We need a double convoluted air spring for the die cushions of punch presses: just the flexible bellows, sold as a spare. Press shops lose production when one of these splits, and a fitter has to change it reaching down into the press bed, with the press's own plates left in place. So keep it under 2 kg and quick to swap. We expect to sell about 3,000 a year, and I'd like it to leave the works for €70 or less.

The press side is fixed. There are two flat, smooth plates, 240 mm across, each with a plain round spigot 120 mm in diameter and 22 mm long with a rounded nose. The press guides the plates and has its own stops: they close to 70 mm apart and open to 145. Air comes in through one plate from a tank, dry and nearly oil-free, at up to 6.9 bar. At that pressure I need at least 14 kN with the plates 110 mm apart and still 10 kN at 145. The pocket in the bed is 290 mm across and nothing may rub on it. Count on 50 strokes a minute, and anything from -30 to 50 °C, since some of these shops are unheated. For safety it must hold three times the line pressure without bursting.

We're a reinforced-rubber moulding shop with a building drum, a steam-heated mould press and a small metal corner. Two limits to plan around: our welder can join two separate pieces but can't close one length on itself, and we can't trim long folded-over material once it is on the drum.

---

**Force, height and the pocket**

Force is pressure times effective area, and on a convoluted bellows that area reaches to about the centres of the lobes. For 14 kN at 0.69 N/mm² I need 203 cm², a circle of 161 mm. The area shrinks as the spring extends, so I want some in hand. I put the lobe centres at 86 mm radius: 0.69 × π × 86² = 16.0 kN at the free height. With a lobe radius of 24 mm the body is 220 mm across. I expect it to swell to about 235 mm when squeezed, which leaves some 27 mm a side in the pocket.

Two lobes at 62 mm pitch make the body 110 mm high, plus small ribs. I design for 60 to 150 mm, a little past the press's stops at both ends. At 150 mm each bead is 64 mm from the waist, and the wall between them is about 85 mm long, so it is still bowed and not pulled straight. At 60 mm the two inner lips are still 13 mm apart.

I could join two single bellows with a ring between them. That means four beads, two more seals and two cures, which all add cost. One tube with a held-in waist does the same work.

**Holding the waist in**

Without a ring the air would blow the waist out and make one barrel of the two lobes. If I ignore any help from slanted cords, the ring carries pressure times the section between the crowns: 0.69 × 62 × about 97 mm mean radius = 4.1 kN. At full stretch the crowns move apart, but the lobes draw in and the cords take a share, so I expect much the same there.

A flat band would carry that, but its edges would bear on the rubber each time the lobes fold on to it. A bolted clamp puts lugs where the flanks close. I choose an 8 mm round rod of stainless steel 304, 194 mm over the outside. It has 50 mm² of section, so it works at 82 N/mm² against a yield of about 205. It lies half sunk in a seat moulded on the hoop itself, with 2.9 mm of rubber between it and the cords. The lobes stand 13 mm higher, so it can't escape. Stainless won't rust and roughen against the seat.

**A mouth that grips by itself**

Bonded steel ends are out: two rings to suit the spigots, 160 mm outside, 120 mm inside and 8 mm thick, would add 1.1 kg to a body of about 1.5 kg. A straight neck with a band clamp would use the 22 mm of each spigot, leaving 26 mm of the closed height for four folded flanks and the hoop, which need over 30. So each mouth turns inward and is simply pushed on.

The bore is 118 mm on the 120 mm spigot. Moulded rubber holds about 0.5%, or 0.6 mm here, so at least 1.4 mm of interference remains. A 2.5 mm chamfer leads the mouth on. For the bore to grip, something behind it must not stretch: a core of seven turns of 1.3 mm spring steel wire, rubber-coated, on a diameter of 137 mm. Of the 6.5 mm under it 3 mm is cloth, so the spigot squeezes 3.5 mm of rubber by a nominal 1 mm, or 29%. The bore is 23.5 mm deep, 1.5 mm more than the spigot is long, and the air presses its inner lip on to the spigot just behind the nose.

Air also holds the bead down. At full stretch I estimate 11.5 kN of thrust. The spigot's own face takes 0.69 × π × 60² = 7.8 kN, so 3.7 kN still presses the bead on to the plate. I estimate that a little past 165 mm the bead would lift off. The press's stops are therefore part of the safety of this spring.

**Cords, and where they may end**

Rubber alone can't carry the wall tension, which at the crown is (0.69 × π × 106² − 11,500) / (2π × 106) = 19 N/mm at full stretch. I use rubberised nylon cord fabric, 1 mm a ply. One ply would bear about 45 N/mm by my estimate, short of the 58 that three times the pressure asks, and its slanted cords would twist the bellows. So there are two, laid crosswise at 20 degrees to the axis.

The plies must be anchored at the cores. The wall rolls on and off the plate between about 146 and 202 mm diameter, and a cloth end there would start a crack. One long turn-up past 202 mm would be the simple answer, but we can't trim that. So the plies turn some 220 degrees round the core and stop within the bead, at about 145 and 139 mm. The outer end is only 0.5 mm short of the rolling wall, closer than lay-up holds, so its tail must be shortened and the bond reckoned again. A separate strip of the same cord, the flipper, is folded round each core and runs out to about 212 mm. It keeps the plies off the wire and ties their short ends back to the lobe. That bond sees about 0.9 N/mm² by my estimate and needs testing.

**Rubber and mould**

Natural rubber stays supple in the cold and heats little when flexed 50 times a minute. Its price is poor resistance to mineral oil. The liner is 2 mm and the cover 3 mm at the crown, about 2 mm on the inner flanks and 3.7 mm over the flippers at the end faces.

The inside is 206 mm across at the crowns and the mouth only 118, so no one-piece rigid core could come out. A bladder blows the raw tube against the mould and leaves through the mouth. The mould has two end sections and a split middle, parted at the crowns, where a fine line does no harm to a seat. Vent grooves let the trapped air out and leave 20 ribs of 0.5 mm on each flank. At 20 minutes a cure, 3,000 pieces take 1,000 hours, so one mould is enough.

The hoop is rolled from stock rod in two halves, because our welder can't close a single length. The ring is butt welded, expanded to size, which also proves the welds, then dressed and polished. Rod, bead wire and cord are bought as stock.

**Building order**

Liner on the drum, then the inner ply and the outer ply with cords crossing. Gum strips and bead rubber follow, then the cores with their flippers, and the ply ends are turned up. Cover and end strips go on next. The raw tube is under 160 mm across, so the finished hoop, 178 mm inside, slides to its middle. Then mould, inflate, cure, trim, and leak test between restrained plates at 1.2 N/mm².

**Check against the brief**

- 14 kN at 110 mm: met by calculation, 16.0 kN.
- 10 kN at 145 mm: to be tested; I estimate 11.5 kN even at 150.
- Plates 70 to 145 mm apart: met, designed for 60 to 150.
- Spigots and plates: met on size, with 2 mm nominal interference; the seal is to be tested.
- 290 mm pocket: to be tested; about 235 mm expected when squeezed.
- Under 2 kg: met, 1.5 kg.
- Three times line pressure: to be tested. The crown needs 58 N/mm against an estimated 90. The plies' bond to the flippers would see about 2.7 N/mm², which is the figure I trust least. The hoop would reach about 245 N/mm², so it would yield but, at a strength of about 515, should not break, if the welds are sound.
- -30 to 50 °C: the cold end is met by the rating, -37 to 57 °C; the hot end leaves 7 °C for the heat of flexing, which has to be measured.
- 50 strokes a minute: to be tested, counting the strokes to a split.
- Quick to swap: to be tested; the mouths push on with no bolts or clamps. The open spigots stand 101 mm apart, so the fitter must squeeze the bellows in, with a force still to be worked out.
- 3,000 a year: the cures take 1,000 hours in one mould; drum and loading time must be added.
- €70: not costed, and to be priced before release. One cure, one mould, stock rod and no metal ends serve it.

Weak spots still open: oil from the press will swell the rubber, so it must be kept off; if the buyer can't promise that, the cover needs another rubber. The rubber over the cords is only about 1.3 mm on the air side of the bead, so the lay-up there needs care and an added strip. Beads can kink on the way out of the mould, so a stripping tool has to be worked out. And the bellows must never be inflated without its plates restrained; it needs a moulded warning, which isn't in the model yet.

design.py (build123d, millimetres) builds the pieces and their assembly, and ends with product, the parts list, where each made piece names the folder of its shop programs. Its other words: bodies: what moves as one, the first standing still; joins: how the copies of a body hold; joints: a tree, each at 0 in the pose drawn; holds_by: the pair that keeps a setting, or hand, or load; order: each copy with the way it comes from, and how far; show: about six seconds of the product at work; hosted: borne by the machine named in part_of; slings: cloth or cord fast to two bodies; part_of: the larger machine; in_place: wound, tied or threaded where it sits; yearly: how many are made in a year; spec: the ratings, loads, sizes and flows of such a product.

FILE: design.py
from math import acos, asin, degrees, pi

from build123d import *

# Body; every piece is built about z, with the waist at z = 0
OUTER_D = 220
LOBE_R = 24
LOBE_PITCH = 62
WAIST_R = 9.5

# Wall, from the outside in
COVER = 3  # over the outer ply at the crown
PLY = 1  # each of two, as cured
LINER = 2
CORD_DROP, END_EXTRA = 1, 1.5  # the cover thins to 2 on the inner flanks and thickens over the flippers
CORD_WAIST_R = 11  # leaves a chafing pad of 3 under the hoop
CORD_ANGLE = 20  # to the axis on the building drum; it opens to 35 at the crowns

# Beads, alike at both ends; each mouth is pushed over a spigot on a plate of the press
BORE_D, BORE_DEPTH = 118, 23.5
MOUTH_CHAMFER = 2.5
SPIGOT_D = 120
LIP = 2.5  # land of the lip that the air presses on to the spigot
CORE_D, CORE_BUNDLE = 137, 6
CORE_WIRE, CORE_PITCH = 1.3, 1.6  # bare, and over its rubber coat
VENT_D, VENT_CIRCLE = 1.5, 132  # a prick in each bead lets out the air that seeps along the cords

# The wall rolls on and off the plate between 146 and 202 across, so no cloth ends there.
# The plies turn round the core and end within the bead; the flipper that they are cured to ties them back to the lobe.
OUTER_TAIL, INNER_TAIL = 5, 2  # past 220 degrees of wrap; their bond bears 0.9 N/mm2 at full pressure and stretch
GUM = 0.8  # the bead rubber runs out to this, between flipper and outer ply

# Girdle hoop, half sunk in its seat
HOOP_OD, HOOP_ROD = 194, 8
WELD_ANGLE = -30

# Ribs that the mould's vent grooves leave
RIB_COUNT, RIB_H = 20, 0.5
RIB_END_D = 124
RING_H = 0.3  # round each crown, where the mould parts, and on the end faces
FACE_RINGS = (128, 136, 154)  # diameters
FAINT_H, FAINT_R = 0.1, 1
FAINT_RINGS = (-60, -40, 40, 68)  # degrees from the crown toward the end

# Duty: 60 to 150 high. Past 165 the air would draw the beads off their spigots.
SQUEEZE, STRETCH = 25, 20  # travel of each bead from the waist, between the stops of the press
RATED_BAR = 6.9
THRUST_SQUEEZED, THRUST_STRETCHED = 22000, 11500  # N at that pressure

END_Z = LOBE_PITCH / 2 + LOBE_R
LIP_Z = END_Z - BORE_DEPTH
HOOP_R = (HOOP_OD - HOOP_ROD) / 2
AXIS_HEIGHT = OUTER_D / 2 + RIB_H
LOBE = Vector(OUTER_D / 2 - LOBE_R, LOBE_PITCH / 2)  # places in the section are (radius, z)
CORD_LOBE, CORD_R = LOBE - (0, CORD_DROP), LOBE_R - COVER  # the outer ply's outer face, which depths count from
SHOULDER, SHOULDER_R = CORD_LOBE + (END_EXTRA, 0), CORD_R - END_EXTRA
LOOP_R = CORE_BUNDLE / 2 + PLY  # over the flipper
NECK_ANGLE = degrees(asin(LOBE.Y / (LOBE_R + WAIST_R)))
CORD_NECK_ANGLE = degrees(asin(CORD_LOBE.Y / (CORD_R + CORD_WAIST_R)))
BEAD_ANGLE = degrees(acos((CORE_D / 2 - SHOULDER.X) / (SHOULDER_R + LOOP_R)))  # from the crown to the core
LANDING_ANGLE = BEAD_ANGLE - degrees(acos((SHOULDER_R + GUM + PLY - LOOP_R) / (SHOULDER_R + LOOP_R)))  # to where the flipper lands


def polar(centre, radius, angle):
    return centre + Vector(radius, 0).rotate(Axis.Z, angle)


CORE = polar(SHOULDER, SHOULDER_R + LOOP_R, BEAD_ANGLE)


def wall_line(depth):
    """Half a layer's face, at a depth under the cover: round the waist and over the lobe to the bead."""
    with BuildLine() as line:
        CenterArc(polar(CORD_LOBE, CORD_R + CORD_WAIST_R, -CORD_NECK_ANGLE), CORD_WAIST_R + depth, 180, -CORD_NECK_ANGLE)
        CenterArc(CORD_LOBE, CORD_R - depth, -CORD_NECK_ANGLE, CORD_NECK_ANGLE)
        CenterArc(SHOULDER, SHOULDER_R - depth, 0, BEAD_ANGLE)
    return line.wire()


def ply_line(depth, tail):
    """Half a ply's face: it goes on round the core and ends on the flipper."""
    with BuildLine() as line:
        add(wall_line(depth))
        loop = CenterArc(CORE, LOOP_R + depth, 180 + BEAD_ANGLE, LANDING_ANGLE - 180 - BEAD_ANGLE)
        PolarLine(loop @ 1, tail, LANDING_ANGLE - 90)
    return line.wire()


def flipper_line(height):
    """A flipper's face, at a height over the core: from under it, across the end and down the lobe to the same level."""
    radius = SHOULDER_R + GUM + height
    end_angle = degrees(asin((CORE.Y - LOOP_R - SHOULDER.Y) / radius))
    with BuildLine() as line:
        loop = CenterArc(CORE, CORE_BUNDLE / 2 + height, 270, LANDING_ANGLE - 270)
        Line(loop @ 1, polar(SHOULDER, radius, LANDING_ANGLE))
        CenterArc(SHOULDER, radius, LANDING_ANGLE, end_angle - LANDING_ANGLE)
    return line.wire()


def between(one, other):
    with BuildSketch() as section:
        with BuildLine():
            add([one, other])
            Line(one @ 0, other @ 0)
            Line(one @ 1, other @ 1)
        make_face()
    return section.sketch


def ply_section(depth, tail):
    with BuildSketch() as section:
        add(between(ply_line(depth, tail), ply_line(depth + PLY, tail)))
        mirror(about=Plane.XZ)
    return section.sketch


def carcass_section():
    """All that lies in the rubber: plies, flippers and cores."""
    with BuildSketch() as section:
        add(between(flipper_line(0), flipper_line(PLY)))
        with Locations(CORE):
            Circle(CORE_BUNDLE / 2)
        mirror(about=Plane.XZ)
        add([ply_section(0, OUTER_TAIL), ply_section(PLY, INNER_TAIL)])
    return section.sketch


def chamber_section():
    """The air space, from mouth to mouth."""
    liner = wall_line(2 * PLY + LINER)
    with BuildSketch() as section:
        with BuildLine():
            add(liner)
            Polyline(liner @ 1, (BORE_D / 2 + LIP, LIP_Z), (BORE_D / 2, LIP_Z), (BORE_D / 2, END_Z - MOUTH_CHAMFER),
                     (BORE_D / 2 + MOUTH_CHAMFER, END_Z), (0, END_Z), (0, 0), liner @ 0)
        make_face()
        mirror(about=Plane.XZ)
    return section.sketch


def revolved(section):
    with BuildPart() as body:
        with BuildSketch(Plane.XZ):
            add(section)
        revolve(axis=Axis.Z)
    return body.part


def vent_ribs(on_end):
    """A radial rib on each lobe, from the crown to the mouth or to the waist."""
    with BuildPart() as ribs:
        with BuildSketch(Plane.XY.offset(LOBE.Y)):
            with Locations((OUTER_D / 2 - RIB_H, 0)):
                RegularPolygon(2 * RIB_H, 4)
        revolve(axis=Axis((LOBE.X, 0, LOBE.Y), (0, -1 if on_end else 1, 0)), revolution_arc=90 if on_end else NECK_ANGLE)
        if on_end:
            extrude(ribs.faces().sort_by(Axis.X)[0], amount=LOBE.X - RIB_END_D / 2)
        mirror(about=Plane.XY)
    return ribs.part


def make_body():
    """Liner, bead rubber and cover, laid up raw and fused in one cure; they fill all the room round the carcass."""
    end_ribs, waist_ribs = vent_ribs(True), vent_ribs(False)
    with BuildPart() as body:
        with BuildSketch(Plane.XZ):
            with BuildLine():
                waist = CenterArc(polar(LOBE, LOBE_R + WAIST_R, -NECK_ANGLE), WAIST_R, 180, -NECK_ANGLE)
                lobe = CenterArc(LOBE, LOBE_R, -NECK_ANGLE, NECK_ANGLE + 90)
                Polyline(lobe @ 1, (0, END_Z), (0, 0), waist @ 0)
            make_face()
            Rectangle(HOOP_R, WAIST_R, align=Align.MIN)
            with Locations(polar(LOBE, LOBE_R - RING_H, 0), *[(d / 2, END_Z - RING_H) for d in FACE_RINGS]):
                RegularPolygon(2 * RING_H, 4)
            with Locations(*[Location(polar(LOBE, LOBE_R + FAINT_H - FAINT_R, a), a) for a in FAINT_RINGS]):
                RegularPolygon(FAINT_R, 12)
            mirror(about=Plane.XZ)
            with Locations((HOOP_R, 0)):
                Circle(HOOP_ROD / 2, mode=Mode.SUBTRACT)
            add([chamber_section(), carcass_section()], mode=Mode.SUBTRACT)
        revolve(axis=Axis.Z)
        with Locations(*[Rot(flip, 0, 180 / RIB_COUNT) * Pos(VENT_CIRCLE / 2, 0, END_Z) for flip in (0, 180)]):
            Hole(VENT_D / 2, END_Z - CORE.Y - LOOP_R)
        with PolarLocations(0, RIB_COUNT):
            add(end_ribs)
        # The ribs on the inner flanks lie midway between those on the ends.
        with PolarLocations(0, RIB_COUNT, start_angle=180 / RIB_COUNT):
            add(waist_ribs)
    return body.part


def make_outer_ply():
    # Right-handed cords, drawn as a plain layer without its splice
    return revolved(ply_section(0, OUTER_TAIL))


def make_inner_ply():
    # Left-handed cords, drawn as a plain layer without its splice
    return revolved(ply_section(PLY, INNER_TAIL))


def make_flipper():
    # A strip of the same cord, folded round the core: it keeps the plies off the wire and serves as their high turn-up
    return revolved(between(flipper_line(0), flipper_line(PLY)))


def make_bead_core():
    # Seven turns of one rubber-coated wire, with no joint; wire and coat are drawn as a plain ring
    with BuildPart() as core:
        with Locations((0, 0, CORE.Y)):
            Torus(CORE_D / 2, CORE_BUNDLE / 2)
    return core.part


def make_hoop_half():
    # Round rod that holds the waist in; it is butt welded from two halves, not from one length
    with BuildPart() as half:
        with BuildSketch(Plane.XZ):
            with Locations((HOOP_R, 0)):
                Circle(HOOP_ROD / 2)
        revolve(axis=Axis.Z, revolution_arc=180)
    return half.part


if __name__ == "__main__":
    pose = Location((0, 0, AXIS_HEIGHT), (0, 90, 0))
    ends = [pose * Rot(180, 0, 0), pose]
    bead_core, flipper, hoop_half = make_bead_core(), make_flipper(), make_hoop_half()
    assembly = Compound(children=[
        pose * make_body(),  # Rubber body-1
        pose * make_outer_ply(),  # Outer cord ply-1
        pose * make_inner_ply(),  # Inner cord ply-1
        *[end * bead_core for end in ends],  # Bead core
        *[end * flipper for end in ends],  # Bead flipper
        *[pose * Rot(0, 0, WELD_ANGLE + turn) * hoop_half for turn in (0, 180)],  # Girdle hoop half
    ])

PLIES = ["Inner cord ply-1", "Outer cord ply-1"]
HOOP = ["Girdle hoop half-1", "Girdle hoop half-2"]
BEADS = [("left", -1, "Bead core-1", "Bead flipper-1"), ("right", 1, "Bead core-2", "Bead flipper-2")]
THRUST = round(RATED_BAR / 10 * pi * LOBE.X**2, -2)  # N at the free height; the effective area reaches to about the lobes' centres

product = {
    "name": "Double convoluted air spring bellows",
    "yearly": 3000,
    "part_of": "die cushion of a punch press",
    "pieces": {
        "Rubber body": {"folder": "body", "material": "rubber NR", "finish": "black rubber"},
        "Outer cord ply": {"folder": "outer_ply", "material": "fabric", "finish": "black fabric"},
        "Inner cord ply": {"folder": "inner_ply", "material": "fabric", "finish": "black fabric"},
        "Bead flipper": {"folder": "flipper", "material": "fabric", "finish": "black fabric"},
        "Bead core": {"folder": "bead_core", "material": "spring steel", "finish": "black rubber"},
        "Girdle hoop half": {"folder": "hoop", "material": "stainless steel 304", "finish": "polished stainless steel"},
    },
    "bodies": {"waist": HOOP, **{f"{side} bead": [core, flipper] for side, _, core, flipper in BEADS}},
    "joins": [
        [*HOOP, "weld"],
        # The polished hoop doesn't bond; its moulded seat and the lobes hold it
        *[["Rubber body-1", insert, "overmould"] for insert in (*PLIES, *HOOP)],
        *[["Rubber body-1", insert, "overmould"] for _, _, core, flipper in BEADS for insert in (core, flipper)],
        [*PLIES, "glue"],
        *[[flipper, other, "glue"] for _, _, core, flipper in BEADS for other in (core, "Outer cord ply-1")],
    ],
    # Air drives the beads apart and the load returns them; the plates of the press guide and stop them.
    "joints": [
        {"name": side, "type": "slide", "on": "waist", "moves": f"{side} bead", "at": [way * CORE.Y, 0, AXIS_HEIGHT],
         "axis": [way, 0, 0], "range": [-SQUEEZE, STRETCH], "hosted": True, "holds_by": "load"}
        for side, way, _, _ in BEADS
    ],
    "slings": [[layer, "left bead", "right bead"] for layer in ("Rubber body-1", *PLIES)],
    # All is built raw on a drum of the bore's size, as a tube under 160 across, which the beads and the hoop slide over.
    "order": [
        {"group": "hoop", "steps": [{"put": HOOP[:1]}, {"put": HOOP[1:], "from": [0, -1, 0], "travel": 30}]},
        *[{"group": f"{side} bead", "steps": [{"put": [core]}, {"put": [flipper], "in_place": "wound"}]} for side, _, core, flipper in BEADS],
        *[{"put": [ply], "in_place": "wound"} for ply in PLIES],
        *[{"put": [f"@{side} bead"], "from": [way, 0, 0], "travel": 30} for side, way, _, _ in BEADS],
        {"put": ["@hoop"], "from": [1, 0, 0], "travel": 70},
        # The liner is wound before the plies and the cover before the hoop; the body is listed where it is cured
        {"put": ["Rubber body-1"], "in_place": "wound"},
    ],
    "show": [{"move": {"left": travel, "right": travel}, "seconds": 1.2} for travel in (STRETCH, -SQUEEZE, STRETCH, -SQUEEZE, 0)],
    "spec": {
        "size": [2 * (END_Z + RIB_H), 2 * AXIS_HEIGHT, 2 * AXIS_HEIGHT],
        "grams": 1500,  # with the rubber on cord and wire
        "celsius": [-37, 57],
        # The spigots follow no public standard, and belong to the press, with its port and stops
        "mates": [["Rubber body-1", f"spigot {SPIGOT_D}", [way * END_Z, 0, AXIS_HEIGHT], [way, 0, 0]] for way in (-1, 1)],
        # Rated at the free height, as the trade does; the thrust falls as the bellows extends, by the table below
        "work": [{"drive": side, "by": "fluid", "out": side, "travel": SQUEEZE + STRETCH, "newtons": THRUST, "rated": THRUST}
                 for side in ("left", "right")],
        "newtons_at_height": [[2 * (END_Z - SQUEEZE), THRUST_SQUEEZED], [2 * END_Z, THRUST], [2 * (END_Z + STRETCH), THRUST_STRETCHED]],
        # The rubber only holds the air; plies, cores and hoop carry its pressure
        "loads": [{"in": "Rubber body-1", "bar": RATED_BAR}],
        # In use both mouths are shut by the plates, and air comes and goes through one of them
        "flows": [{"of": "air", "bar": RATED_BAR, "in": [-CORE.Y, 0, AXIS_HEIGHT], "out": [CORE.Y, 0, AXIS_HEIGHT], "bore": 100}],
    },
}
